**Hand-over: right-hand foot control for a cruiser**

An accessory dealer's riders want a black bolt-on set: brake pedal, folding footpeg and the link to the rear master cylinder. He would take 4,000 sets a year if our works cost stays under €90. We make motorcycle hardware, have no welding bay, and two people assemble with hand tools and a small press.

**Fixed by the motorcycle, measured from the rear frame hole**
- Two 3/8-16 UNC tapped holes; the front one is 61 mm ahead and 31 mm lower. The flat frame face steps in by 10 mm from 15 mm behind the rear hole.
- Peg centreline: 43 mm behind, 40 mm above.
- Our link ends 240 mm behind, 43 mm below and 3 mm outboard of the frame face. There it takes an M8 pushrod that falls 13° rearward, turns freely and has its own locknut. The cylinder returns the pedal and ends the stroke.
- Riders swap pegs, so the peg joint must suit the common 1/2 inch tongue and 3/8 inch pin.

**Targets**
- 1,750 N on the pushrod for at most 350 N of foot force, whether square to the tread or straight down; 12 mm of stroke.
- No permanent set from 700 N on the tread in a panic stop, or 1,500 N at mid-peg.
- Toe surface centred 160 to 210 mm ahead of the peg centreline, at least 45 x 30 mm.
- Boot surface at least 80 x 45 mm, with grip when wet and little engine buzz.
- The peg folds up and rearward by at least 75° when it touches the road, and stays where it is left.
- The tread can be raised 15 mm with ordinary spanners.
- Nothing more than 260 mm outboard of the frame face; at most 2.2 kg.
- Rain and road salt all year.

The designer's answer:

## What the foot and the frame ask

The force target needs a ratio of 1,750 / 350 = 5. Three cases size the parts:

- **Hard braking:** 1,750 N on the rod.
- **Panic stop:** 700 N on the tread. The ratio rises to 7.0 at the end of my stroke, so the rod sees 700 x 7.0 = 4.9 kN.
- **Rider standing:** 1,500 N at mid-peg, far outboard of the frame.

## One axis or two, and other choices

| Choice | Alternative | Why it loses |
|---|---|---|
| Pedal turns on the shaft that carries the peg | Separate pivot ahead of the peg | A 42 mm boss and a 38 mm hub need 40 mm between centres. The 218 mm lever drops to 178 and the crank to 30 mm, so 12 mm of stroke turns the pedal about 23° instead of 19°. It also needs a second bearing seat. |
| Forged aluminium pedal | Milled from solid | A 258 x 117 x 88 mm block weighs over 7 kg, for a part of about half a kilogram. The cost aim rules it out. |
| Forged aluminium pedal | Steel | The arm alone, about 608 mm² x 197 mm, would gain 0.6 kg and use up the mass limit. A slimmer arm cut from steel plate would have to be welded to hub and tread, and there is no welding bay. |
| Square peg stem | Round stem clamped by an M8 screw | A boot on the pad's edge gives 1,500 x 26 mm = 39 N m. Friction holds about 17.5 kN x 0.15 x 9 mm = 24 N m. |
| Ball joint on the crank | Plain fork and pin | A pin cannot take sideways error at the cylinder; the ball allows 11°. |

The shared axis costs reach, because the pedal hub sits between frame and peg. From the frame face: 26 boss + 50.3 hub space + 37 to the hinge pin + 16 + 101 peg = 230 mm. That fits.

## Pedal ratio

The tread centre is 218 mm from the pivot and the crank is 37 mm. At rest the rod's lever is 36.8 mm, so a push square to the tread has a ratio of 5.9.

A straight push sets this length. With 27 mm less of arm, the tread would sit 181 mm ahead of the peg centreline and need 355 N at rest, or 368 N when raised 15 mm, before bush friction. At 208 mm ahead it needs 1,750 x 36.8 / 208 = 310 N at rest and 1,750 x 37 / 203 = 319 N when raised. Friction at a coefficient of 0.05 adds about 15 N. If the bushes rub twice as hard, the raised tread needs 319 + 31 = 350 N. The ball joint then adds 1,750 x 0.1 x 8 / 203 = 7 N, which is too much. I allow 16 mm of rod stroke, 4 mm more than asked, which turns the pedal 26.5°.

The rod lies inboard of the hub, so a toe on the pedal's lug reaches under the bracket boss to meet it. The rod's push twists the lug: 4.9 kN x 34 mm = 167 N m on a section of roughly 19 x 25 mm, about 86 MPa in shear. 6061-T6 yields at about 140 MPa in shear, but direct shear, bending and the notch at the blends have yet to be added.

Two flanged PTFE-lined bushes carry the hub. The inner one takes 4.9 kN x 64 / 32 = 9.8 kN, or 37 MPa over 12 mm of straight bore.

## Holding the rider on a journal

The clevis is a fork with a 22 mm journal, which passes through the hub into a blind socket in the bracket. At the boss face the moment is 1,500 N x 154 mm = 231 N m, or 222 MPa in the solid journal.

An M8 cross bolt stops the journal turning or sliding out. If the whole moment reached that hole, turned its worst way, the stress would be 231,000 / 397 mm³ = 580 MPa. Quenched and tempered 42CrMo4 yields at about 750 MPa. The notch at the threaded hole is still to be worked out.

The journal's end seats on the socket floor, 29 mm deep. Clevis shoulder and boss face therefore stay 50.3 mm apart, however hard the clevis is pushed home. The hub measures 50 mm over its bush flanges and keeps 0.3 mm of end float.

On the frame, 1,500 N x 180 mm = 270 N m pulls on the rear screw, about 42 mm above the bracket's heel: 6.4 kN.

## Letting the peg fold

The hinge pin is tilted 45°, so the peg folds up and rearward. The tongue's square lower corner bears on the fork's floor and holds the peg out. Its upper corner has a 12 mm radius and passes the floor. The tongue's collar meets the clevis body at 87.7°.

The tilt also turns 1,500 N x sin 45° = 1.06 kN sideways, 77 mm from the fork's floor. One 20 x 5.55 mm ear alone would see 82 N m / 103 mm³ = 795 MPa, more than its steel bears. Unless a calculation shows that the pin relieves it enough, the ears must be thicker.

A bowed spring washer squeezed to 1.2 mm presses the tongue against one ear. I estimate 0.4 N m of friction against 0.2 N m of peg weight.

## Reaching the piston

A K8 rod end carries 12 kN static against 4.9 kN. Its ball stands on a 4 mm spacer, so the screw sees 4.9 kN x 10 mm = 49 N m. A button-head screw at 28 N m would give a preload of 28 / (0.2 x 0.008) = 17.5 kN and keep the 18 mm spacer foot shut up to 17.5 kN x 2.7 mm = 47 N m, or 35 N m with a quarter of the preload missing. That is too little.

I use a hexagon screw of class 12.9 at 40 N m. Its preload of 40 / (0.2 x 0.008) = 25 kN keeps the foot shut up to 68 N m, or 51 N m with a quarter missing. This is a thin margin, so the torque must be controlled. A quarter too much, 31 kN, stays below the screw's proof load of 35 kN and the roughly 40 kN that would strip its 14 mm of thread in the aluminium. The head is 5.3 mm high and clears the frame, which a cap head of 8 mm would not. The screw is zinc flake coated, because electroplating can embrittle so hard a steel. Friction under the spacer holds only 25 kN x 0.15 = 3.8 kN, so the screw takes the rest in shear.

The 10 mm rod buckles at π² x 210,000 x 491 / 207² = 23.7 kN. A separate sleeve joins it to the pushrod. Turning both as one piece from 18 mm bar would cut away 69% of the section along most of the rod.

## Materials and making, at 4,000 a year

| Piece | Material, process | What it asks of the shape |
|---|---|---|
| Bracket | 6061-T6, drop forged, milled, powder coated | 3° draft, round edges, 1 mm stock on seats |
| Pedal | 6061-T6, bent and drop forged, milled, powder coated | parting along the arm, generous blends, tapered tread blocks |
| Clevis, tongue | 42CrMo4, turned, milled, black electro-coat | journal and shoulder in one chucking; square stem with round corners |
| Hinge pin | 42CrMo4, turned, zinc plated | standard clip groove |
| Peg body | A380, pressure die cast, seat milled, powder coated | 3.5 mm walls, draft, side slide for the socket |
| Insert | zinc, die cast, chromed | thin drafted plate and ribs |
| Pad | EPDM, moulded onto the insert | slots along the pull |
| Rod | 42CrMo4, turned, electro-coat | thread relief, masked thread |
| Sleeve | free-cutting 11SMnPb30, turned, milled, electro-coat | flat-bottomed bore |

Bought: bushes, rod end with ball, spacer, spring washer, clip, jam nut and all screws in the set. The two frame screws and their washers are not part of it.

## Order at the bench

1. Press the bushes into the hub.
2. Draw the tongue into the peg body with the stem screw, then fit the pad and insert from above and their two screws from below.
3. Grease the socket, push the journal through the hub into it, and fit the cross bolt.
4. Grease the spring washer onto one ear, slide in the tongue, then fit pin and clip.
5. Build the link, sleeve first, so that its flats hold the rod while the rod end is locked.
6. Bolt the ball and spacer to the pedal from inboard, with a torque wrench set to 40 N m.

## Check against the brief

| Target | Verdict |
|---|---|
| 350 N for 1,750 N | Not shown with friction: 296 N square to the tread and 310 N straight down at rest, before bush friction, which at a coefficient of 0.05 would add about 15 N. With the tread raised 15 mm, a straight push at rest needs about 319 N, or 357 N with twice that friction in bushes and ball. Measure it before release, and shorten the crank if it passes 350 N. |
| 12 mm stroke | Not yet met: 16 mm is free within the set, but the inboard sleeve screw touches the frame until it is shortened |
| 700 N on tread | To be tested; closest is the screw joint at the ball, with 49 N m against 68, or 51 at the least preload |
| 1,500 N on peg | To be tested; closest are the fork's ears, at up to 795 against 750 MPa without the pin's help, the cast socket, at an estimated 120 MPa against 160 MPa yield, and the journal's cross hole, at up to 580 against 750 MPa before its notch |
| Toe position and area | Met: 208 mm ahead; about 55 x 38 mm between its edge radii |
| Boot area | Met: 84 x 47 mm inside the rounded edges |
| Wet grip, buzz | To be tested; the pad is rubber |
| Fold 75° | Met: 87.7° |
| Peg stays put | To be tested |
| Raise tread 15 mm | To be tested: 4 mm of link thread gives about 22 mm, with 10 mm still engaged, but the sleeve turns the rod only by the friction of its two screws; if they slip, the rod needs spanner flats |
| 260 mm reach | Met: 230 mm |
| 2.2 kg | To be tested; estimate 1.9 kg |
| Frame, pushrod and peg fits | **Missed by 1 mm** at the frame: the inboard sleeve screw reaches 11 mm past its face, where it steps in by 10 mm. Met elsewhere: link end 240 mm behind, 43 mm below and 3 mm outboard, 10.2 mm frame holes, M8 nose, 12.7 mm tongue on a 9.47 mm pin |
| Rain and salt | To be tested, with the class 12.9 screw tightened, as salt can crack so hard a steel; coated parts, greased socket and hinge, drained peg. The journal is bare steel in the bushes and needs a rustproof running surface, such as hard chrome |
| €90 | Not costed; parts, tools and bench time must be priced before release. Forging, die casting, the two-piece link and catalogue bearings serve it. |

The long lever has its price. The rod sees 4.9 kN in a panic stop, where a tread at 181 mm would give 4.3 kN, and the tread centre is only 2 mm inside its forward limit.

The inboard sleeve screw would touch the frame. Before release both sleeve screws must change from M5 x 8 to M5 x 6. Their tips still seat in the rod's groove, and the inboard head then reaches 11 - 2 = 9 mm past the frame face, 1 mm clear of the step. The model still has the longer screws.

Other trade-offs:
- The link hardly shortens, so lowering the tread is done at the pushrod thread. The piston must still return fully, or the brake drags. Lengthening the link by more than about 5.7 mm sets the pedal's toe on the bracket and does just that, so the fitting instructions must ask for a gap between toe and bracket, with the pedal released, after every adjustment.
- The pedal has no down stop of its own and relies on the cylinder.
- Bushes with the thinnest flanges could raise the end float to about 0.85 mm.

design.py (build123d, millimetres) builds the pieces and their assembly, and ends with product, the parts list, where each made piece names the folder of its shop programs. Its other words: bodies: what moves as one, the first standing still; joins: how the copies of a body hold; joints: a tree, each at 0 in the pose drawn; holds_by: the pair that keeps a setting, or hand, or load; flexible: thin and springy; stops: copies that meet at the end of a range; order: each copy with the way it comes from, and how far; show: about six seconds of the product at work; stands: false if it is held, hung or bolted down; mounted: what a wall, door or bench holds; part_of: the larger machine; carries: the load of its use; yearly: how many are made in a year; spec: the ratings, loads, sizes and flows of such a product; turn: leaves its place by turning.

FILE: design.py
from functools import cache
from math import cos, radians, sin, tan

from build123d import *
from build123d.topology import topo_explore_connected_faces

# The pivot axis is Y; the pedal points to +X and the peg to -Y (outboard).

PIVOT_Z = 89.5
PEDAL_RISE, FORK_ROLL, PEG_ROLL, ROD_FALL = 10, 45, 10, 13
DRAFT, STOCK = 3, 1  # of the forgings
DIE_DRAFT, DIE_BLEND = 2, 0.8  # of the die castings and the pad
PITCH, TAP_DRILL = {4: 0.7, 5: 0.8, 6: 1, 8: 1.25}, {4: 3.3, 5: 4.2, 8: 6.8}  # metric coarse

# Pivot
JOURNAL_D, JOURNAL_PLAY, JOURNAL_BLEND, END_FLOAT = 22, 0.03, 1.5, 0.3
BUSH_D, BUSH_L, BUSH_PRESS, FLANGE_D, FLANGE_T = 25, 15, 0.05, 32, 1.5  # stock PTFE-lined bush, its bore H7 as fitted
FLANGE_BEND, BUSH_LEAD = 1.5, 1.7  # the radius under the flange of an ISO 3547 wrapped bush, and the hub's chamfer that clears it
BOLT_D, BOLT_L, BOLT_HOLE, BOLT_Y, BOLT_SEAT, BOLT_SPOT = 8, 35, 8.4, 12, 16.5, 14  # the bolt screws into the journal

# Bracket
BOSS_D, BOSS_L, BOSS_EDGE, BOSS_BLEND = 42, 26, 2.5, 4
BORE_DEPTH, BORE_LEAD = 29, 0.5  # the journal's end bears on the bore's floor, which fixes the pedal's end float
CAP_D, CAP_Y, CAP_EDGE = 30, 31.5, 2  # closes the bore behind the boss, but for a hole to drive the clevis out
WEB_FACE, WEB_EDGE = 5, 4
WEB_OUTLINE = [(0, 17), (86, -19, 70), (145, -86, 19), (38, -81, 15), (22, -52, 30), (22.5, -25, 9), (0, -17)]  # x, z, radius
HOLLOW, HOLLOW_DEPTH = [(63, -27, 5), (80, -34, 20), (97, -54, 5), (63, -66, 6)], 9  # in the web's back
LEAN_Z, LEAN_ANGLE = -62, 35  # the foot is bevelled to clear the road in a bend
FRAME_HOLES = [(43, -40), (104, -71)]  # for two 3/8-16 UNC socket screws; the rear one stands high, against the rider's weight
FRAME_HOLE, FRAME_BORE, FRAME_SEATS = 10.2, 20, (12, 18)  # the counterbores take 3/8 inch hardened washers, 19 across
FOOT_X = 23  # ahead of this the back is milled, and bears on the frame

# Pedal
HUB_L, HUB_D, HUB_END_D, HUB_EDGE = 47, 38, 33.5, 2.5
ARM = [  # x, y and z of the middle, width, depth
    (0, -17, 0, 29, 33), (20, -18, -0.5, 31, 35), (45, -21.5, -3, 30, 36), (70, -27, -6, 27, 34), (96, -32.5, -8.5, 25.3, 32.4), (122, -38, -10.3, 23.7, 30.8),
    (147, -43.5, -11, 22, 29), (172, -49.5, -9, 18, 25)]
NECK = [  # the same where the arm turns up into the tread, then the section's tilt, its fullness (2 is an ellipse, 10 nearly square) and its flanks' draft
    (185, -51.2, -6.2, 15.5, 22.5, 9, 2.4, 4), (195.5, -51.8, -2.1, 14, 21.5, 32, 3.3, 8), (204.2, -52, 3.8, 13.8, 24, 59, 5, 8),
    (211.3, -52.2, 12.2, 14.8, 29.5, 84, 9, 5), (215.7, -52.4, 21.7, 17, 36, 102, 10, 2)]
ARM_BLEND, NECK_BLEND, LUG_BLEND = 8, 3, 3
TREAD_AT, TREAD_TILT = (218, -72.5, 20), 12  # the middle of its underside
TREAD_L, TREAD_W, TREAD_T, TREAD_CROWN, TREAD_EDGE = 42, 59, 6, 2.5, 1.8
BLOCK_ROWS, BLOCK_COLUMNS, BLOCK_PITCH_X, BLOCK_PITCH_Y, BLOCK_Y = 5, 4, 7, 13.8, 1.2
BLOCK_L, BLOCK_W, BLOCK_H, BLOCK_EDGE, BLOCK_BLEND = 11.5, 5.6, 1.4, 0.8, 1
CRANK_R, CRANK_ANGLE = 37, 3  # nearly 6 to 1, and nearly square to the rod
LUG_REAR, LUG_FRONT, LUG_W, LUG_H, LUG_EDGE, LUG_STOCK = -17, 10.5, 17, 34.5, 4, 2
TOE_L, TOE_TOP, TOE_BOTTOM, TOE_BLEND, TOE_EDGE = 14.5, -27, -55, 8, 0.6  # the toe reaches under the boss, seats the rod end, and meets the bracket when the pedal is lifted
TOE_BEVEL = Plane((-6.5, TOE_L, TOE_TOP), z_dir=(-1, 1.3, 1))  # across its upper rear corner
HUB_FACE_Z, HUB_FACE_R = -22, 2  # the hub's inboard face is milled down to here, to clear the boss
EYE_SCREW_D, EYE_SCREW_L, EYE_SCREW_TAP = 8, 30, 16  # class 12.9, zinc flake coated, at 40 N m: clamps the rod end's ball and its spacer to the toe

# Clevis and hinge: the usual male peg mount, a 1/2 inch tongue on a 3/8 inch pin
CLEVIS_D, CLEVIS_BODY, EAR_H, EAR_W, EAR_END, EAR_R = 30, 26.5, 20, 25, 11, 6
TONGUE_T, TONGUE_H, TONGUE_R = 12.7, 19, 12
WASHER_W, WASHER_HOLE, WASHER_HEEL = 18, 9.8, 10.3  # the mount's one spring washer: a bowed plate, whose heel on the fork's floor lines it up with the pin
WASHER_T, WASHER_FREE, WASHER_GAP = 0.8, 1.6, 1.2  # it is pressed halfway to flat, with about 200 N
PIN_HOLE, PIN_D, PIN_FROM_FLOOR = 9.525, 9.47, 10.5
PIN_HEAD_D, PIN_HEAD_H, PIN_TIP, PIN_FLOAT = 12, 3.5, 1.5, 0.3
GROOVE_D, GROOVE_W, CLIP_D, CLIP_T = 7, 0.95, 14, 0.9  # for a DIN 6799 clip
COLLAR_D, COLLAR_FROM_PIN = 22, 13
STEM_W, STEM_R, STEM_PLAY, STEM_L = 15, 3.5, 0.1, 20  # square, so that a boot on the pad's edge can't turn the peg
STEM_SCREW_D, STEM_SCREW_L, STEM_TAP = 8, 20, 14  # draws the peg against the collar

# Peg: origin on the axis, at its inboard face
PEG_FROM_PIN, PEG_L, PEG_W, PEG_ROOT_R, PEG_TIP_R, PEG_TIP_BOW = 16, 101, 60, 10, 16, 3
RIM_TOP, RIM_BOTTOM, RIM_W, RIM_LEAN, RIM_EDGE = 15.5, 6, 3.5, 8, 1.5
SHROUD_T, SHROUD_TOP, SHROUD_R = 6, 21.5, 52
BELLY_AXIS, BELLY_START, BELLY_RAKE = 10, 8, 25
BELLY = [(0, 25, 23), (-30, 26, 24), (-55, 26, 23), (-78, 24, 17), (-96, 16, 3.5)]  # y, half width, depth
WALL, LEDGE_Z, LEDGE_W = 3.5, 12, 3
SOCKET_D, SOCKET_L, SOCKET_FLOOR, SOCKET_HOLE = 24, 28, 7, 9
SOCKET_BLEND = 3  # round the socket's end and its foot, where the belly hands it the rider's weight
DRAIN_Y, DRAIN_D = -39, 4  # lets rain out of the belly
WINDOW_Y, WINDOW_L, WINDOW_W = -83, 25, 11  # under the tip: a long key reaches the stem screw in line, with the pad on
HEAD_SEAT_W, HEAD_SEAT_Z, HEAD_SEAT_R = 14, -7, 3  # milled flat for the stem screw's head
PAD_TOP, PAD_CROWN_R, PAD_EDGE, PAD_PLAY = 24.5, 110, 3, 0.3
SLOT_COUNT, SLOT_PITCH, SLOT_Y, SLOT_L, SLOT_W, RIB_SUNK = 3, 10, -48.5, 43, 4, 0.8
PLATE_T, PLATE_INSET, PILLAR_D = 4, 1.2, 8  # the insert carries the boot across the hollow belly
KEY_X, KEY_ROWS, KEY_D, KEY_HEAD_D = 18, (-15, -30, -68, -85), 5, 7.5  # the pad is moulded through these holes in the insert, as rivets
PAD_SCREW_X, PAD_SCREW_D, PAD_SCREW_L, PAD_SCREW_TAP = 13, 4, 12, 10

# Linkage: lengths run rearward from the ball
BALL_D, BALL_W, EYE_D, EYE_W, SHANK_D, SHANK_FLATS, SHANK_L, SHANK_TAP = 15.9, 12, 22, 9, 12.5, 11, 36, 17  # ISO 12240-4 series K, size 8
SPACER_D, SPACER_TOP_D, SPACER_H = 18, 11, 4  # spreads the ball's pressure on the aluminium
ROD_D, ROD_L = 10, 160
ROD_THREAD, ROD_THREAD_L, ROD_ENGAGED = 8, 20.5, 14
SLEEVE_D, SLEEVE_L, SLEEVE_BODY, SLEEVE_CONE, NOSE_D = 18, 55, 34, 7, 14
NOSE_FLATS, NOSE_FLATS_L = 12, 10  # for a 12 mm spanner
SLEEVE_BORE, SLEEVE_DEPTH, SPIGOT_D, SPIGOT_L = 9, 30, 8.9, 30.5  # the rod's spigot pushes on the bore's floor
NOSE_THREAD, NOSE_THREAD_L = 8, 16  # M8 for the master cylinder's pushrod
CROSS_AT, CROSS_D, CROSS_L, SLEEVE_ROLL = 20.5, 5, 8, 8
RELIEF_D, RELIEF_W = 6.3, 2
NECK_D, NECK_W = 6.5, 5.6  # the groove in which the sleeve screws bear

HUB_Y = -FLANGE_T - END_FLOAT / 2
SHOULDER_Y = 2 * HUB_Y - HUB_L
JOURNAL_L = BORE_DEPTH - SHOULDER_Y
PIN_Y = SHOULDER_Y - CLEVIS_BODY - PIN_FROM_FLOOR
HEAD_L = CLEVIS_BODY + PIN_FROM_FLOOR + EAR_END
FORK_GAP = TONGUE_T + WASHER_GAP
GROOVE_AT = EAR_W + PIN_FLOAT
PIN_L = GROOVE_AT + GROOVE_W + PIN_TIP
STEM_ROLL = FORK_ROLL + PEG_ROLL
NECK_AT = ROD_L - SLEEVE_DEPTH + CROSS_AT
CRANK_AT = (-CRANK_R * sin(radians(CRANK_ANGLE)), -CRANK_R * cos(radians(CRANK_ANGLE)))
PAD_SCREWS = [(x, SLOT_Y) for x in (-PAD_SCREW_X, PAD_SCREW_X)]
TREAD = Pos(TREAD_AT) * Rot(0, -TREAD_TILT, 0)
UP = (Align.CENTER, Align.CENTER, Align.MIN)
DOWN = (Align.CENTER, Align.CENTER, Align.MAX)


def slope(degrees):
    return tan(radians(degrees))


def side(y):
    """The XZ plane at y; its normal points outboard."""
    return Plane.XZ.offset(-y)


def outline(*corners):
    """A face through corners (u, v), or (u, v, radius) where they are rounded."""
    with BuildSketch(mode=Mode.PRIVATE) as shape:
        with BuildLine():
            Polyline([c[:2] for c in corners], close=True)
        make_face()
        for u, v, radius in (c for c in corners if len(c) == 3):
            fillet(shape.vertices().sort_by_distance((u, v, 0))[0], radius)
    return shape.face()


def turned(*corners):
    """A half section through corners (radius, height), closed along the axis."""
    return outline((0, corners[0][1]), *corners, (0, corners[-1][1]))


def oval(width, depth, fullness, draft):
    """A section of the pedal's arm: a superellipse whose flanks lean by draft. Unequal end tangents keep its seam at the bottom of a loft."""
    turns = [radians(a) for a in range(-90, 271, 15)]
    unit = [Vector(cos(t), sin(t)) / (abs(cos(t)) ** fullness + abs(sin(t)) ** fullness) ** (1 / fullness) for t in turns]
    points = [(p.X * (width + p.Y * depth * slope(draft)) / 2, p.Y * depth / 2) for p in unit]
    return Face(Wire(Edge.make_spline(points, [(width / 2, 0), (width / 2 + 0.01, 0)], parameters=turns, scale=False)))


def drill_depth(d, depth):
    return depth + 1.6 * PITCH[d]


def tapped(d, depth):
    """A blind tapped hole down from the origin, with its deeper tap drill."""
    with BuildPart(mode=Mode.PRIVATE) as hole:
        Cylinder(d / 2, depth, align=DOWN)
        Cylinder(TAP_DRILL[d] / 2, drill_depth(d, depth), align=DOWN)
    return hole.part


def creases(part):
    """The edges at which two faces meet at more than 20 degrees."""
    pairs = [(e, [Face(f).normal_at(e @ 0.5) for f in topo_explore_connected_faces(e, part)]) for e in part.edges()]
    return ShapeList(e for e, normals in pairs if normals[0].get_angle(normals[-1]) > 20)


@cache
def bracket_forging():
    back = BOSS_L + STOCK
    with BuildPart() as forging:
        with BuildSketch(side(back)):
            add(outline(*WEB_OUTLINE))
        extrude(amount=back - WEB_FACE, taper=DRAFT)
        split(bisect_by=Plane((0, WEB_FACE, LEAN_Z), z_dir=(0, cos(radians(LEAN_ANGLE)), sin(radians(LEAN_ANGLE)))))
        fillet([e for e in creases(forging.part) if e.center().Y < BOSS_L and e.bounding_box().max.X > BOSS_D / 2], WEB_EDGE)
        fillet([e for e in forging.faces().sort_by(Axis.Y)[-1].edges() if e.bounding_box().max.X > BOSS_D / 2], BOSS_EDGE)
        with BuildSketch(side(back)):
            add(outline(*HOLLOW))
        extrude(amount=HOLLOW_DEPTH, taper=2 * DRAFT, mode=Mode.SUBTRACT)
        fillet(forging.faces().filter_by(Plane.XZ).sort_by(Axis.Y)[1].edges(), WEB_EDGE - 1)
        with BuildSketch():
            add(turned((BOSS_D / 2 - back * slope(DRAFT), -STOCK, BOSS_EDGE), (BOSS_D / 2, back, BOSS_EDGE)))
        revolve(axis=Axis.Y)
        fillet(creases(forging.part), BOSS_BLEND)
        with BuildSketch(side(back)):
            Circle(CAP_D / 2)
        extrude(amount=back - CAP_Y, taper=DRAFT)
        fillet(forging.edges(Select.LAST).filter_by(GeomType.CIRCLE), CAP_EDGE)
    return forging.part


def make_bracket():
    with BuildPart() as bracket:
        add(bracket_forging())
        with Locations((FOOT_X, BOSS_L, 0)):
            Box(300, BOSS_L, 300, align=(Align.MIN, Align.MIN, Align.CENTER), mode=Mode.SUBTRACT)
        with Locations(side(0)):
            Cylinder(BOSS_D / 2, STOCK, align=UP, mode=Mode.SUBTRACT)
            CounterSinkHole(JOURNAL_D / 2, JOURNAL_D / 2 + BORE_LEAD, BORE_DEPTH, 90)
            Hole(FRAME_HOLE / 2)
        for hole, seat in zip(FRAME_HOLES, FRAME_SEATS):
            with Locations(side(0) * Pos(hole)):
                CounterBoreHole(FRAME_HOLE / 2, FRAME_BORE / 2, seat)
        with Locations(Rot(0, 90 - FORK_ROLL, 0) * Pos(0, BOLT_Y, BOLT_SEAT)):
            Cylinder(BOLT_SPOT / 2, BOLT_SPOT, align=UP, mode=Mode.SUBTRACT)
            Hole(BOLT_HOLE / 2, BOSS_D)
    return bracket.part


def tread():
    """The crowned tread with its blocks."""
    x, y, top = TREAD_L / 2, TREAD_W / 2, TREAD_T + TREAD_CROWN
    back, lean = slope(TREAD_TILT + DRAFT), slope(DRAFT)  # the rear face leans to leave the die
    with BuildPart(mode=Mode.PRIVATE) as head:
        with BuildSketch(Plane.XZ):
            with BuildLine():
                crown = ThreePointArc((-x + back * TREAD_T, TREAD_T), (0, top), (x - lean * TREAD_T, TREAD_T))
                Polyline(crown @ 1, (x, 0), (-x, 0), crown @ 0)
            make_face()
        extrude(amount=TREAD_W, both=True)
        with BuildSketch(Plane.YZ):
            Trapezoid(TREAD_W, 2 * top, 90 - DRAFT, align=(Align.CENTER, Align.MIN))
        extrude(amount=TREAD_L, both=True, mode=Mode.INTERSECT)
        fillet(head.edges(), TREAD_EDGE)
        with BuildPart(mode=Mode.PRIVATE) as block:
            with BuildSketch(Plane.XY.offset(crown.radius - 0.4)):
                RectangleRounded(BLOCK_W, BLOCK_L, 2.2)
            extrude(amount=BLOCK_H + 0.4, taper=25)
            fillet(block.faces().sort_by(Axis.Z)[-1].edges(), BLOCK_EDGE)
        turns = [(row - (BLOCK_ROWS - 1) / 2) * BLOCK_PITCH_X / radians(crown.radius) for row in range(BLOCK_ROWS)]
        with Locations([Pos(crown.arc_center.X, BLOCK_Y, crown.arc_center.Y) * Rot(0, turn, 0) for turn in turns]), GridLocations(0, BLOCK_PITCH_Y, 1, BLOCK_COLUMNS):
            add(block.part)
        fillet(creases(head.part), BLOCK_BLEND)
    return head.part


def lug():
    """The crank under the hub, before the die shapes its inboard side."""
    lean = slope(DRAFT)
    with BuildPart(mode=Mode.PRIVATE) as crank:
        with BuildSketch(Plane.YZ):
            add(outline((TOE_L + STOCK - lean * TOE_BOTTOM, 0), (TOE_L + STOCK, TOE_BOTTOM, LUG_EDGE + 1), (-LUG_W, -LUG_H, 8), (-LUG_W - 6, 0)))
        extrude(amount=HUB_D, both=True)
        with BuildSketch(Plane.XZ):
            add(outline((LUG_REAR, 0), (LUG_REAR - lean * TOE_BOTTOM, TOE_BOTTOM), (LUG_FRONT + lean * TOE_BOTTOM, TOE_BOTTOM), (LUG_FRONT, 0)))
        extrude(amount=HUB_L, both=True, mode=Mode.INTERSECT)
        fillet([e for e in creases(crank.part) if e.center().Z < -1], LUG_EDGE)
    return crank.part


def inboard_side(drop):
    """What the upper die takes up beside the hub and over the toe, its floor lowered by drop."""
    lean, floor = slope(DRAFT), TOE_TOP - drop
    return outline((LUG_STOCK - lean * HUB_L, HUB_L), (LUG_STOCK - lean * floor, floor, TOE_BLEND + drop), (HUB_L, floor), (HUB_L, HUB_L))


@cache
def pedal_forging():
    with BuildPart() as forging:
        for x, y, z, width, depth, tilt, fullness, draft in [(*row, 0, 2, 0) for row in ARM] + NECK:
            with BuildSketch(Pos(x, y, z) * Rot(0, -tilt, 0) * Location(Plane.YZ)):
                add(oval(width, depth, fullness, draft))
        loft()
        add(TREAD * tread())
        fillet([e for e in creases(forging.part) if (TREAD.inverse() * e).center().Z < TREAD_EDGE and e.center().X > HUB_D], NECK_BLEND)
        with BuildSketch():
            flare = (HUB_D - HUB_END_D) / 2 / HUB_L
            add(outline((0, HUB_D), (HUB_D / 2 + flare * HUB_D, HUB_D), (HUB_END_D / 2, -HUB_L - STOCK, HUB_EDGE), (0, -HUB_L - STOCK - 1.5)))
        revolve(axis=Axis.Y)
        fillet([e for e in forging.edges().filter_by(GeomType.BSPLINE) if e.bounding_box().max.X < HUB_D], ARM_BLEND)
        add(lug())
        fillet([e for e in creases(forging.part) if e.center().X < HUB_D and e.center().Y < TOE_L + 6], LUG_BLEND)
        with BuildSketch(Plane.YZ):
            add(inboard_side(0))
        extrude(amount=HUB_D, both=True, mode=Mode.SUBTRACT)
        with Locations(TOE_BEVEL):
            Cylinder(TOE_L, TOE_L, align=UP, mode=Mode.SUBTRACT)
        fillet([e for e in creases(forging.part) if e.center().X < HUB_D], TOE_EDGE)
    return forging.part


def make_pedal():
    with BuildPart() as pedal:
        add(pedal_forging())
        split(bisect_by=side(TOE_L))
        with BuildSketch(Plane.YZ):
            add(outline((0, HUB_D), (0, HUB_FACE_Z, HUB_FACE_R), (HUB_L, HUB_FACE_Z), (HUB_L, HUB_D)))
        extrude(amount=HUB_D, both=True, mode=Mode.SUBTRACT)
        with Locations(side(-HUB_L)):
            Cylinder(HUB_D / 2, HUB_L, align=UP, mode=Mode.SUBTRACT)
        with Locations(side(-HUB_L), -side(0)):
            CounterSinkHole(BUSH_D / 2, BUSH_D / 2 + BUSH_LEAD, HUB_L, 90)
        with Locations(side(TOE_L) * Pos(CRANK_AT) * Rot(180, 0, 0)):
            add(tapped(EYE_SCREW_D, EYE_SCREW_TAP), mode=Mode.SUBTRACT)
    return pedal.part


def make_clevis():
    pin = -CLEVIS_BODY - PIN_FROM_FLOOR
    with BuildPart() as clevis:
        with BuildSketch():
            r = (JOURNAL_D - JOURNAL_PLAY) / 2
            add(turned((CLEVIS_D / 2, -HEAD_L), (CLEVIS_D / 2, -0.5), (CLEVIS_D / 2 - 0.5, 0), (r, 0, JOURNAL_BLEND), (r, JOURNAL_L - 1), (r - 1, JOURNAL_L)))
        revolve(axis=Axis.Y)
        with BuildSketch(side(-CLEVIS_BODY)):
            Circle(CLEVIS_D)
            Rectangle(EAR_W, EAR_H, mode=Mode.SUBTRACT)
            Rectangle(FORK_GAP, CLEVIS_D)
        extrude(amount=HEAD_L, mode=Mode.SUBTRACT)
        with BuildSketch(Plane.YZ):
            add(outline((pin, EAR_H), (pin, EAR_H / 2), (-HEAD_L, EAR_H / 2, EAR_R), (-HEAD_L, -EAR_H / 2, EAR_R), (pin, -EAR_H / 2), (pin, -EAR_H), (-2 * HEAD_L, -EAR_H), (-2 * HEAD_L, EAR_H)))
            with Locations((pin, 0)):
                Circle(PIN_HOLE / 2)
            with Locations((BOLT_Y - SHOULDER_Y, 0)):
                Circle(BOLT_D / 2)
        extrude(amount=CLEVIS_D, both=True, mode=Mode.SUBTRACT)
    return clevis.part

def make_tongue():
    """Origin on the pin. The square lower corner is the stop; the round upper one lets the peg fold."""
    with BuildPart() as tongue:
        with Locations(side(PIN_FROM_FLOOR)):
            Cylinder(COLLAR_D / 2, PIN_FROM_FLOOR + PEG_FROM_PIN, align=UP)
        with BuildSketch(side(-COLLAR_FROM_PIN)):
            Circle(COLLAR_D)
            Rectangle(TONGUE_T, TONGUE_H, mode=Mode.SUBTRACT)
        extrude(amount=-2 * COLLAR_FROM_PIN, mode=Mode.SUBTRACT)
        fillet(tongue.edges().filter_by(Axis.X).group_by(Axis.Y)[-1].sort_by(Axis.Z)[-1], TONGUE_R)
        with Locations(Plane.YZ):
            Hole(PIN_HOLE / 2)
        with BuildSketch(side(-PEG_FROM_PIN)):
            RectangleRounded(STEM_W - STEM_PLAY, STEM_W - STEM_PLAY, STEM_R, rotation=-STEM_ROLL)
        extrude(amount=STEM_L)
        with Locations(side(-PEG_FROM_PIN - STEM_L)):
            add(tapped(STEM_SCREW_D, STEM_TAP), mode=Mode.SUBTRACT)
    return tongue.part


def make_pin():
    with BuildPart() as pin:
        with BuildSketch(Plane.XZ):
            add(turned((PIN_HEAD_D / 2, -PIN_HEAD_H, 1), (PIN_HEAD_D / 2, 0), (PIN_D / 2, 0), (PIN_D / 2, GROOVE_AT), (GROOVE_D / 2, GROOVE_AT),
                       (GROOVE_D / 2, GROOVE_AT + GROOVE_W), (PIN_D / 2, GROOVE_AT + GROOVE_W), (PIN_D / 2, PIN_L - 0.5), (PIN_D / 2 - 0.5, PIN_L)))
        revolve(axis=Axis.Z)
    return pin.part

def peg_plan(inset, start):
    """The peg's outline from above, drawn in by inset and beginning at y = -start."""
    x, bow = PEG_W / 2 - inset, inset - PEG_L + PEG_TIP_BOW
    with BuildSketch(mode=Mode.PRIVATE) as plan:
        with BuildLine():
            tip = ThreePointArc((-x, bow), (0, inset - PEG_L), (x, bow))
            Polyline(tip @ 1, (x, -start), (-x, -start), tip @ 0)
        make_face()
        fillet(plan.vertices().group_by(Axis.Y)[0], PEG_TIP_R - inset)
        fillet(plan.vertices().group_by(Axis.Y)[-1], PEG_ROOT_R - inset)
    return plan.face()


def belly(wall):
    """The peg's round underside, or the room inside it."""
    with BuildPart(mode=Mode.PRIVATE) as hull:
        for y, half, depth in BELLY:
            with BuildSketch(side(y + wall * (y == BELLY[-1][0]) * 2)):
                with Locations((0, BELLY_AXIS + wall)):
                    Ellipse(half - wall, depth)
        loft()
        split(bisect_by=Plane.XY.offset(RIM_BOTTOM + wall + 1), keep=Keep.BOTTOM)
        split(bisect_by=Plane((0, -BELLY_START - wall, RIM_BOTTOM), z_dir=(0, -1, slope(BELLY_RAKE))))
    return hull.part


@cache
def peg_outside():
    with BuildPart() as peg:
        with BuildSketch(Plane.XY.offset(RIM_TOP)):
            add(peg_plan(0, 0))
        extrude(amount=RIM_BOTTOM - RIM_TOP, taper=RIM_LEAN)
        fillet(creases(peg.part), RIM_EDGE)
        add(belly(0))
        with BuildPart() as shroud:
            with Locations(side(0) * Pos(0, SHROUD_TOP - SHROUD_R)):
                Cylinder(SHROUD_R, 2 * SHROUD_T, align=UP)
            split(bisect_by=Plane((0, -RIM_EDGE - 0.3, RIM_TOP), z_dir=(0, -1, -slope(RIM_LEAN))))
            fillet(shroud.edges().filter_by(GeomType.ELLIPSE), RIM_EDGE)
            split(bisect_by=Plane.XY.offset(RIM_TOP))
        with BuildSketch(side(0)):
            r = SOCKET_D / 2 + 1
            add(outline((-r - 1, RIM_TOP - RIM_EDGE), (-r, -r, r - 1), (r, -r, r - 1), (r + 1, RIM_TOP - RIM_EDGE)))
        extrude(amount=3 * BELLY_START)
    return peg.part


@cache
def peg_room():
    """What the die's core hollows out from above: the pad's bed, and the belly round the socket and the screw seats."""
    with BuildPart() as room:
        with BuildSketch(Plane.XY.offset(LEDGE_Z)):
            add(peg_plan(RIM_W + LEDGE_W, SHROUD_T + 0.5))
        extrude(amount=RIM_BOTTOM + WALL - LEDGE_Z, taper=2 * DIE_DRAFT)
        fillet(room.edges().group_by(Axis.Z)[0], DIE_BLEND)
        add(belly(WALL))
        with BuildPart(mode=Mode.SUBTRACT) as socket:
            with BuildSketch(side(0)):
                r = SOCKET_D / 2 - 1
                add(outline((-r - 1, -2 * r), (r + 1, -2 * r), (r, r, r / 2), (-r, r, r / 2)))
            extrude(amount=2 * SOCKET_L)
            split(bisect_by=Plane((0, -SOCKET_L - 0.3, r), z_dir=(0, 1, -slope(DIE_DRAFT))))
            fillet(socket.faces().sort_by(Axis.Y)[0].edges().sort_by(Axis.Z)[1:], SOCKET_BLEND)
        fillet([e for e in creases(room.part) if e.center().Z < -r / 2], SOCKET_BLEND)
        with Locations(PAD_SCREWS):
            Cone(PILLAR_D / 2 + 3, PILLAR_D / 2 + 2, SOCKET_D / 2, align=DOWN, mode=Mode.SUBTRACT)
            Cone(PILLAR_D / 2 + 0.5, PILLAR_D / 2 + 1, LEDGE_Z, align=UP)
        with Locations((0, DRAIN_Y, 0)):
            Cone(DRAIN_D / 2, DRAIN_D / 2 + 0.5, SOCKET_D * 2 / 3, align=DOWN)
        with BuildSketch(Plane.XY.offset(LEDGE_Z)):
            with Locations((0, WINDOW_Y)):
                SlotOverall(WINDOW_L, WINDOW_W, rotation=90)
        extrude(amount=-SOCKET_D, taper=DIE_DRAFT)
        with BuildPart() as bed:
            with BuildSketch(Plane.XY.offset(LEDGE_Z)):
                add(peg_plan(RIM_W, SHROUD_T))
            extrude(amount=PAD_TOP - LEDGE_Z, taper=-DIE_DRAFT)
            fillet(bed.edges().group_by(Axis.Z)[0], PAD_PLAY + 0.2)
    return room.part


def screw_seats():
    """The cored holes for the pad screws."""
    with BuildPart(mode=Mode.PRIVATE) as seats:
        with Locations(PAD_SCREWS):
            Cone(PAD_SCREW_D / 2 + 0.5, PAD_SCREW_D / 2 + 0.3, WALL, align=DOWN)
            with Locations((0, 0, -WALL)):
                Cone(PAD_SCREW_D + 1, PAD_SCREW_D + 0.3, LEDGE_Z, align=DOWN)
    return seats.part


def make_peg_body():
    with BuildPart() as body:
        add(peg_outside())
        add(peg_room(), mode=Mode.SUBTRACT)
        with BuildSketch(side(0)):
            RectangleRounded(STEM_W, STEM_W, STEM_R)
        extrude(amount=SOCKET_L - SOCKET_FLOOR, mode=Mode.SUBTRACT)
        with Locations(side(0)):
            Cylinder(SOCKET_HOLE / 2, SOCKET_L, align=UP, mode=Mode.SUBTRACT)
        add(screw_seats(), mode=Mode.SUBTRACT)
        with BuildSketch(Plane.XY.offset(HEAD_SEAT_Z)):
            with Locations((0, -SOCKET_L - HEAD_SEAT_R)):
                SlotCenterToCenter(HEAD_SEAT_W, 2 * HEAD_SEAT_R)
        extrude(amount=PAD_TOP, mode=Mode.SUBTRACT)
    return body.part


def crowned(top):
    """All that lies under the pad's crown when that is top high."""
    return Solid.make_cylinder(PAD_CROWN_R, PEG_L, side(0).shift_origin((0, 0, top - PAD_CROWN_R)))


def ribs():
    with BuildPart(mode=Mode.PRIVATE) as bars:
        with BuildSketch(Plane.XY.offset(LEDGE_Z + PLATE_T)):
            with Locations((0, SLOT_Y)), GridLocations(0, SLOT_PITCH, 1, SLOT_COUNT):
                RectangleRounded(SLOT_L, SLOT_W, 1.2)
        extrude(amount=PAD_TOP - LEDGE_Z, taper=DIE_DRAFT)
    return bars.part


def key_holes():
    with BuildPart(mode=Mode.PRIVATE) as holes:
        with Locations([(x, y, LEDGE_Z) for x in (-KEY_X, KEY_X) for y in KEY_ROWS]):
            for d, depth in ((KEY_D, PLATE_T), (KEY_HEAD_D, PLATE_T / 2)):
                Cone(d / 2, d / 2 - depth * slope(2 * DIE_DRAFT), depth, align=UP)
    return holes.part


@cache
def insert_blank():
    with BuildPart() as insert:
        add(ribs())
        add(crowned(PAD_TOP - RIB_SUNK), mode=Mode.INTERSECT)
        with BuildSketch(Plane.XY.offset(LEDGE_Z)):
            add(peg_plan(RIM_W + PAD_PLAY + PLATE_INSET, SHROUD_T + PAD_PLAY + PLATE_INSET))
        extrude(amount=PLATE_T, taper=DIE_DRAFT)
        with Locations(PAD_SCREWS):
            Cone(PILLAR_D / 2 - 0.3, PILLAR_D / 2, LEDGE_Z, align=UP)
        plate = insert.faces().filter_by(Plane.XY).sort_by(SortBy.AREA)[-2:]
        fillet([e for face in plate for wire in face.inner_wires() for e in wire.edges()], DIE_BLEND)
        add(key_holes(), mode=Mode.SUBTRACT)
    return insert.part


def make_insert():
    with BuildPart() as insert:
        add(insert_blank())
        with Locations(PAD_SCREWS), Locations(Rot(180, 0, 0)):
            add(tapped(PAD_SCREW_D, PAD_SCREW_TAP), mode=Mode.SUBTRACT)
    return insert.part


@cache
def pad_blank():
    with BuildPart() as pad:
        with BuildSketch(Plane.XY.offset(LEDGE_Z)):
            add(peg_plan(RIM_W + PAD_PLAY, SHROUD_T + PAD_PLAY))
        extrude(amount=PAD_TOP - LEDGE_Z + 1, taper=DIE_DRAFT)
        add(crowned(PAD_TOP), mode=Mode.INTERSECT)
        fillet(pad.faces().sort_by(Axis.Z)[-1].edges(), PAD_EDGE)
    return pad.part


def make_pad():
    with BuildPart() as pad:
        add(pad_blank())
        add(ribs(), mode=Mode.SUBTRACT)
        add(insert_blank(), mode=Mode.SUBTRACT)
    return pad.part


def make_rod():
    r, m, root, s, shoulder = ROD_D / 2, ROD_THREAD / 2, RELIEF_D / 2, SPIGOT_D / 2, ROD_L - SPIGOT_L
    with BuildPart() as rod:
        with BuildSketch(Plane.XZ):
            add(turned((root, 0), (m, m - root), (m, ROD_THREAD_L - RELIEF_W), (root, ROD_THREAD_L - RELIEF_W), (root, ROD_THREAD_L),
                       (r - 0.5, ROD_THREAD_L), (r, ROD_THREAD_L + 0.5), (r, shoulder), (s, shoulder), (s, ROD_L - 0.5), (s - 0.5, ROD_L)))
            with Locations((NECK_D / 2, NECK_AT)):
                Rectangle(ROD_D, NECK_W, align=(Align.MIN, Align.CENTER), mode=Mode.SUBTRACT)
        revolve(axis=Axis.Z)
    return rod.part


def make_sleeve():
    r, n = SLEEVE_D / 2, NOSE_D / 2
    with BuildPart() as sleeve:
        with BuildSketch(Plane.XZ):
            add(turned((r - 0.5, 0), (r, 0.5), (r, SLEEVE_BODY), (n, SLEEVE_BODY + SLEEVE_CONE), (n, SLEEVE_L - 0.5), (n - 0.5, SLEEVE_L)))
        revolve(axis=Axis.Z)
        with BuildSketch(Plane.XY.offset(SLEEVE_L)):
            Circle(r)
            Rectangle(NOSE_FLATS, SLEEVE_D, mode=Mode.SUBTRACT)
        extrude(amount=-NOSE_FLATS_L, mode=Mode.SUBTRACT)
        Hole(SLEEVE_BORE / 2, SLEEVE_DEPTH)
        with Locations((0, 0, SLEEVE_L)):
            add(tapped(NOSE_THREAD, NOSE_THREAD_L), mode=Mode.SUBTRACT)
        with Locations(Plane.XZ * Pos(0, CROSS_AT)):
            Hole(CROSS_D / 2, SLEEVE_D)
    return sleeve.part


# Bought parts

def make_bush():
    """Origin under the flange."""
    r, wall = JOURNAL_D / 2, (BUSH_D + BUSH_PRESS) / 2
    with BuildPart() as bush:
        with BuildSketch(Plane.XZ):
            add(outline((r, FLANGE_T - BUSH_L), (wall, FLANGE_T - BUSH_L), (wall, 0, FLANGE_BEND), (FLANGE_D / 2, 0), (FLANGE_D / 2, FLANGE_T), (r, FLANGE_T, FLANGE_BEND + FLANGE_T)))
        revolve(axis=Axis.Z)
    return bush.part


def make_rod_end():
    """Origin at the ball; the shank points along Z and the ball's bore along Y."""
    with BuildPart() as housing:
        Sphere(EYE_D / 2)
        Box(EYE_D, EYE_W, EYE_D, mode=Mode.INTERSECT)
        with BuildSketch(Plane.XZ):
            add(turned((EYE_W / 2 - 0.2, EYE_D / 2 - 2), (SHANK_D / 2, EYE_D / 2 + 2), (SHANK_D / 2, SHANK_L - 0.5), (SHANK_D / 2 - 0.5, SHANK_L)))
        revolve(axis=Axis.Z)
        with Locations((0, 0, SHANK_L)), GridLocations(2 * SHANK_FLATS, 0, 2, 1):
            Box(SHANK_FLATS, SHANK_D, 13, align=DOWN, mode=Mode.SUBTRACT)
        Sphere(BALL_D / 2 + 0.02, mode=Mode.SUBTRACT)
        with Locations((0, 0, SHANK_L)):
            Hole(ROD_THREAD / 2, SHANK_TAP)
    return housing.part


def make_ball():
    with BuildPart() as ball:
        Sphere(BALL_D / 2)
        Box(BALL_D + 1, BALL_D + 1, BALL_W, mode=Mode.INTERSECT)
        Hole(EYE_SCREW_D / 2 + 0.01)
    return ball.part


def make_spacer():
    with BuildPart() as spacer:
        with BuildSketch(Plane.XZ):
            add(turned((SPACER_D / 2, 0), (SPACER_D / 2, 1), (SPACER_TOP_D / 2, SPACER_H)))
        revolve(axis=Axis.Z)
        Hole(EYE_SCREW_D / 2 + 0.05)
    return spacer.part


def hexagon(flats, height):
    with BuildPart(mode=Mode.PRIVATE) as head:
        with BuildSketch():
            RegularPolygon(flats / 2, 6, major_radius=False)
        extrude(amount=height)
        with BuildSketch(Plane.XZ):
            add(turned((flats / 2, 0), (flats * 0.6, flats * 0.06), (flats * 0.6, height - flats * 0.06), (flats / 2, height)))
        revolve(axis=Axis.Z, mode=Mode.INTERSECT)
    return head.part


def make_jam_nut():
    with BuildPart() as nut:
        add(hexagon(13, 4))
        Hole(ROD_THREAD / 2)
    return nut.part


def make_hexagon_screw(d, length, flats, head_h):
    with BuildPart() as screw:
        add(hexagon(flats, head_h))
        Cylinder(d / 2, length, align=DOWN)
    return screw.part


def make_socket_screw(d, length, head_d, head_h, key, button=True):
    with BuildPart() as screw:
        with BuildSketch(Plane.XZ):
            with BuildLine():
                top = key * 0.65 if button else head_d / 2
                Polyline((top, head_h), (0, head_h), (0, -length), (d / 2, -length), (d / 2, 0), (head_d / 2, 0), (head_d / 2, 0.4))
                RadiusArc((top, head_h), (head_d / 2, 0.4), head_d * 0.6) if button else Line((top, head_h), (top, 0.4))
            make_face()
        revolve(axis=Axis.Z)
        with BuildSketch(Plane.XY.offset(head_h)):
            RegularPolygon(key / 2, 6, major_radius=False)
        extrude(amount=-head_h * 0.6, mode=Mode.SUBTRACT)
    return screw.part


def make_wave_washer():
    """Bowed as when free: its two ends stand on z = 0, and its crown is a ramp for the tongue."""
    r, bow = WASHER_W / 2, WASHER_FREE - WASHER_T
    with BuildPart() as washer:
        with BuildSketch(Plane.YZ):
            with BuildLine():
                lower, upper = (ThreePointArc((-r, z), (0, z + bow), (WASHER_HEEL, z)) for z in (0, WASHER_T))
                Line(lower @ 0, upper @ 0), Line(lower @ 1, upper @ 1)
            make_face()
        extrude(amount=r, both=True)
        fillet(washer.edges().filter_by(Axis.Z).group_by(Axis.Y)[0], r - 2)
        Hole(WASHER_HOLE / 2)
    return washer.part


def make_clip():
    with BuildPart() as clip:
        with BuildSketch():
            Circle(CLIP_D / 2)
            Circle(GROOVE_D / 2, mode=Mode.SUBTRACT)
            Rectangle(CLIP_D, GROOVE_D * 0.84, align=(Align.MIN, Align.CENTER), mode=Mode.SUBTRACT)
        extrude(amount=CLIP_T)
    return clip.part


PIVOT = Pos(0, 0, PIVOT_Z)
PEDAL = PIVOT * Rot(0, -PEDAL_RISE, 0) * Pos(0, HUB_Y, 0)
FORK = PIVOT * Rot(0, -FORK_ROLL, 0)
HINGE = FORK * Pos(0, PIN_Y, 0) * Rot(0, 90, 0)  # Z runs along the pin
TONGUE = FORK * Pos(WASHER_GAP / 2, PIN_Y, 0)
PEG = Pos(TONGUE.position) * Rot(0, PEG_ROLL, 0) * Pos(0, -PEG_FROM_PIN, 0)
CRANK = PEDAL * Pos(CRANK_AT[0], TOE_L, CRANK_AT[1]) * Rot(-90, 0, 0)  # Z runs inboard from the toe
BALL = CRANK * Pos(0, 0, SPACER_H + BALL_W / 2)
LINK = Pos(BALL.position) * Rot(0, -90 - ROD_FALL, 0)  # Z runs rearward along the rod
ROD = LINK * Pos(0, 0, SHANK_L - ROD_ENGAGED) * Rot(0, 0, SLEEVE_ROLL)
SLEEVE = ROD * Pos(0, 0, ROD_L - SLEEVE_DEPTH)

if __name__ == "__main__":
    bush = make_bush()
    pad_screw, cross_screw = make_socket_screw(PAD_SCREW_D, PAD_SCREW_L, 7.6, 2.2, 2.5), make_socket_screw(CROSS_D, CROSS_L, 9.5, 2.75, 3)
    assembly = Compound(children=[
        PIVOT * make_bracket(),  # Bracket-1
        FORK * Pos(0, SHOULDER_Y, 0) * make_clevis(),  # Clevis-1
        FORK * Pos(BOLT_SEAT, BOLT_Y, 0) * Rot(0, 90, 0) * make_socket_screw(BOLT_D, BOLT_L, 13, 8, 6, button=False),  # Cross bolt-1
        PEDAL * make_pedal(),  # Pedal-1
        *[PEDAL * Pos(0, y, 0) * Rot(turn, 0, 0) * bush for y, turn in ((0, -90), (-HUB_L, 90))],  # Bush
        TONGUE * make_tongue(),  # Tongue-1
        HINGE * Pos(0, 0, -EAR_W / 2) * make_pin(),  # Hinge pin-1
        HINGE * Pos(0, 0, GROOVE_AT - EAR_W / 2) * make_clip(),  # Clip-1
        HINGE * Pos(0, 0, (WASHER_GAP - WASHER_FREE - FORK_GAP) / 2) * make_wave_washer(),  # Wave washer-1
        PEG * make_peg_body(),  # Peg body-1
        PEG * Pos(0, -SOCKET_L, 0) * Rot(90, 0, 0) * make_socket_screw(STEM_SCREW_D, STEM_SCREW_L, 13, 8, 6, button=False),  # Stem screw-1
        PEG * make_insert(),  # Insert-1
        PEG * make_pad(),  # Pad-1
        *[PEG * Pos(x, y, -WALL) * Rot(180, 0, 0) * pad_screw for x, y in PAD_SCREWS],  # Pad screw
        CRANK * make_spacer(),  # Spacer-1
        BALL * make_ball(),  # Ball-1
        BALL * Pos(0, 0, BALL_W / 2) * make_hexagon_screw(EYE_SCREW_D, EYE_SCREW_L, 13, 5.3),  # Eye screw-1
        LINK * make_rod_end(),  # Rod end-1
        LINK * Pos(0, 0, SHANK_L) * make_jam_nut(),  # Jam nut-1
        ROD * make_rod(),  # Rod-1
        SLEEVE * make_sleeve(),  # Sleeve-1
        *[SLEEVE * Pos(0, 0, CROSS_AT) * Rot(turn, 0, 0) * Pos(0, 0, NECK_D / 2 + CROSS_L) * cross_screw for turn in (90, -90)],  # Sleeve screw
    ])

PIN_WAY = Vector(1, 0, 0).rotate(Axis.Y, -FORK_ROLL)
FOLD_WAY = Vector(0, 0, 1).rotate(Axis.Y, -FORK_ROLL)
PEG_UP = Vector(0, 0, 1).rotate(Axis.Y, PEG_ROLL)
REARWARD = LINK.z_axis.direction
CROSS_WAY = ROD.y_axis.direction
LIFT, PRESS, SWING, FOLD, ROD_DOWN, ROD_UP, BALL_TILT = -8.8, 26.5, 228, 87.7, -107, 49.3, 11
ROD_FORCE, TREAD_LOAD, ROD_LOAD, PEG_LOAD = 1750, 700, 4900, 1500  # newtons: the rod in hard braking; tread and rod in a panic stop, at the end of the stroke; the peg


def thread(male, d, pitch, start, end):
    return {"male": male, "d": d, "pitch": pitch, "from": start, "to": end}


def step(copies, way, travel):
    return {"put": copies.split(", "), "from": way, "travel": travel}


ROD_END = f"rod end ISO 12240-4 K{EYE_SCREW_D}, steel on PTFE, M{ROD_THREAD} female shank, 12 kN static"
product = {
    "name": "Motorcycle mid control: brake pedal, folding footpeg and rod",
    "yearly": 4000,

    "pieces": {
        # The gloss black is a powder coat and the black on steel an electro-coat, masked on fits and threads
        # The forgings are solution treated and aged before milling; 42CrMo4 is bought quenched and tempered to 32 HRC
        "Bracket": {"folder": "bracket", "material": "aluminium 6061-T6", "finish": "gloss black paint"},
        "Pedal": {"folder": "pedal", "material": "aluminium 6061-T6", "finish": "gloss black paint"},
        "Clevis": {"folder": "clevis", "material": "alloy steel 42CrMo4", "finish": "black paint"},
        "Tongue": {"folder": "tongue", "material": "alloy steel 42CrMo4", "finish": "black paint"},
        "Hinge pin": {"folder": "hinge_pin", "material": "alloy steel 42CrMo4", "finish": "zinc steel"},
        "Peg body": {"folder": "peg_body", "material": "aluminium A380", "finish": "gloss black paint"},
        "Insert": {"folder": "insert", "material": "zinc", "finish": "chrome"},
        "Pad": {"folder": "pad", "material": "rubber EPDM", "finish": "black rubber"},
        "Rod": {"folder": "rod", "material": "alloy steel 42CrMo4", "finish": "black paint"},
        "Sleeve": {"folder": "sleeve", "material": "free-cutting steel 11SMnPb30", "finish": "black paint"},
        "Bush": {"bought": f"flanged PTFE-lined bush {JOURNAL_D} x {BUSH_D} x {BUSH_L}, flange {FLANGE_D} x {FLANGE_T}", "material": "steel-backed bronze", "finish": "dark grey paint", "grams": 16},
        "Rod end": {"bought": ROD_END, "material": "steel", "finish": "chrome", "grams": 31, "threads": [thread(False, ROD_THREAD, PITCH[ROD_THREAD], [0, 0, SHANK_L], [0, 0, SHANK_L - SHANK_TAP])]},
        "Ball": {"bought": ROD_END, "material": "bearing steel 100Cr6", "finish": "chrome", "grams": 10},
        "Spacer": {"bought": f"rod end cone spacer {EYE_SCREW_D} x {SPACER_D} x {SPACER_H}, hardened", "material": "steel", "finish": "zinc steel", "grams": 4},
        "Eye screw": {"bought": f"ISO4017 M{EYE_SCREW_D}x{EYE_SCREW_L}", "finish": "zinc steel"},
        "Cross bolt": {"bought": f"ISO4762 M{BOLT_D}x{BOLT_L}", "finish": "zinc steel"},
        "Stem screw": {"bought": f"ISO4762 M{STEM_SCREW_D}x{STEM_SCREW_L}", "finish": "zinc steel"},
        "Pad screw": {"bought": f"ISO7380 M{PAD_SCREW_D}x{PAD_SCREW_L}", "finish": "zinc steel"},
        "Sleeve screw": {"bought": f"ISO7380 M{CROSS_D}x{CROSS_L}", "finish": "zinc steel"},
        "Jam nut": {"bought": f"ISO4035 M{ROD_THREAD}"},
        "Wave washer": {"bought": f"footpeg spring washer for a 3/8 inch pin, {WASHER_T} thick, {WASHER_FREE} high when free", "material": "spring steel", "finish": "zinc steel", "grams": 1, "flexible": True},
        "Clip": {"bought": f"DIN6799 {GROOVE_D}"},
    },
    "bodies": {
        "frame": ["Bracket-1", "Clevis-1", "Cross bolt-1", "Hinge pin-1", "Clip-1", "Wave washer-1"],
        "pedal": ["Pedal-1", "Bush-1", "Bush-2", "Spacer-1", "Ball-1", "Eye screw-1"],
        "rod": ["Rod end-1", "Jam nut-1", "Rod-1", "Sleeve-1", "Sleeve screw-1", "Sleeve screw-2"],
        "peg": ["Tongue-1", "Peg body-1", "Stem screw-1", "Insert-1", "Pad-1", "Pad screw-1", "Pad screw-2"],
    },
    # All screws go in with medium thread locker; the bracket's bore, the hinge and the spigot are greased
    "joins": [["Bush-1", "Pedal-1", "press"], ["Bush-2", "Pedal-1", "press"], ["Pad-1", "Insert-1", "overmould"]],  # eight rubber rivets hold the pad down; ribs and rim take its shear

    "joints": [
        # The master cylinder's spring returns the pedal, and its fluid alone ends the stroke (PRESS is 16 mm at the rod); off the motorcycle the pedal swings on
        {"name": "brake", "type": "hinge", "on": "frame", "moves": "pedal", "at": PEDAL.position, "axis": [0, 1, 0], "range": [LIFT, SWING], "holds_by": "posed"},
        # The master cylinder's pushrod carries the rod's rear end; alone, the rod hangs down
        {"name": "rod", "type": "ball", "on": "pedal", "moves": "rod", "at": LINK.position, "axis": [0, 1, 0],
         "range": {"tilt": [-BALL_TILT, BALL_TILT], "lean": [-BALL_TILT, BALL_TILT], "turn": [ROD_DOWN, ROD_UP]}, "holds_by": "load"},
        {"name": "fold", "type": "hinge", "on": "frame", "moves": "peg", "at": HINGE.position, "axis": -PIN_WAY, "range": [0, FOLD], "holds_by": ["Wave washer-1", "Tongue-1"]},
    ],
    "stops": [
        {"joint": "brake", "at": LIFT, "between": ["Pedal-1", "Bracket-1"]},
        {"joint": "brake", "at": SWING, "between": ["Rod-1", "Bracket-1"]},
        {"joint": "rod.turn", "at": ROD_DOWN, "between": ["Jam nut-1", "Bracket-1"]},
        {"joint": "rod.turn", "at": ROD_UP, "between": ["Rod end-1", "Bracket-1"]},
        {"joint": "fold", "at": 0, "between": ["Tongue-1", "Clevis-1"]},
        {"joint": "fold", "at": FOLD, "between": ["Tongue-1", "Clevis-1"]},
    ],
    "order": [
        {"group": "lever", "steps": [{"put": ["Pedal-1"]}, step("Bush-1", [0, 1, 0], 40), step("Bush-2", [0, -1, 0], 40)]},
        {"group": "pad", "steps": [{"put": ["Insert-1"]}, step("Pad-1", PEG_UP, 30)]},
        {"group": "footpeg", "steps": [
            {"put": ["Peg body-1"]}, step("Tongue-1", [0, 1, 0], 40), {"put": ["Stem screw-1"], "path": [[0, -STEM_SCREW_L - 1, 0], PEG_UP * 40]},
            step("@pad", PEG_UP, 30), step("Pad screw-1, Pad screw-2", -PEG_UP, 30)]},
        {"put": ["Bracket-1"]}, step("@lever", [0, -1, 0], 60), step("Clevis-1", [0, -1, 0], 90), step("Cross bolt-1", PIN_WAY, 45),
        # The washer is greased onto one ear, its heel on the fork's floor, and the tongue rides in over its crown
        step("Wave washer-1", [0, -1, 0], 30), step("@footpeg", [0, -1, 0], 40), step("Hinge pin-1", -PIN_WAY, 40), step("Clip-1", FOLD_WAY, 25),
        # The sleeve goes on first, so that a spanner on its flats turns and holds the rod
        {"group": "link", "steps": [
            {"put": ["Rod-1"]}, step("Sleeve-1", REARWARD, 40), step("Sleeve screw-1", -CROSS_WAY, 20), step("Sleeve screw-2", CROSS_WAY, 20),
            step("Jam nut-1", -REARWARD, 25), step("Ball-1, Rod end-1", -REARWARD, 25)]},
        step("Spacer-1", [0, 1, 0], 30), step("@link", [0, 1, 0], 30), step("Eye screw-1", [0, 1, 0], 40),
    ],
    "show": [
        {"move": {"brake": LIFT, "rod.turn": -LIFT}, "seconds": 0.6}, {"move": {"brake": PRESS, "rod.turn": -PRESS}, "seconds": 1.2},
        {"move": {"brake": 0, "rod.turn": 0}, "seconds": 1}, {"move": {"fold": FOLD}, "seconds": 1.6}, {"move": {"fold": 0}, "seconds": 1.6},
    ],
    "carries": [{"on": ["Pad-1"], "newtons": PEG_LOAD}],
    "spec": {
        "work": [{"drive": "brake", "by": "foot", "out": "brake", "travel": PRESS, "newtons": ROD_FORCE * CRANK_R}],
        "loads": [{"on": "Pedal-1", "newtons": TREAD_LOAD, "way": [0, 0, -1], "at": (PEDAL * TREAD * Pos(0, 0, TREAD_T + TREAD_CROWN)).position},
                  {"on": "Sleeve-1", "newtons": ROD_LOAD, "way": -REARWARD, "at": (SLEEVE * Pos(0, 0, SLEEVE_L)).position}],
        "mates": [["Sleeve-1", f"M{NOSE_THREAD}"]],
    },
    "stands": False, "mounted": ["Bracket-1"], "part_of": "motorcycle",
}
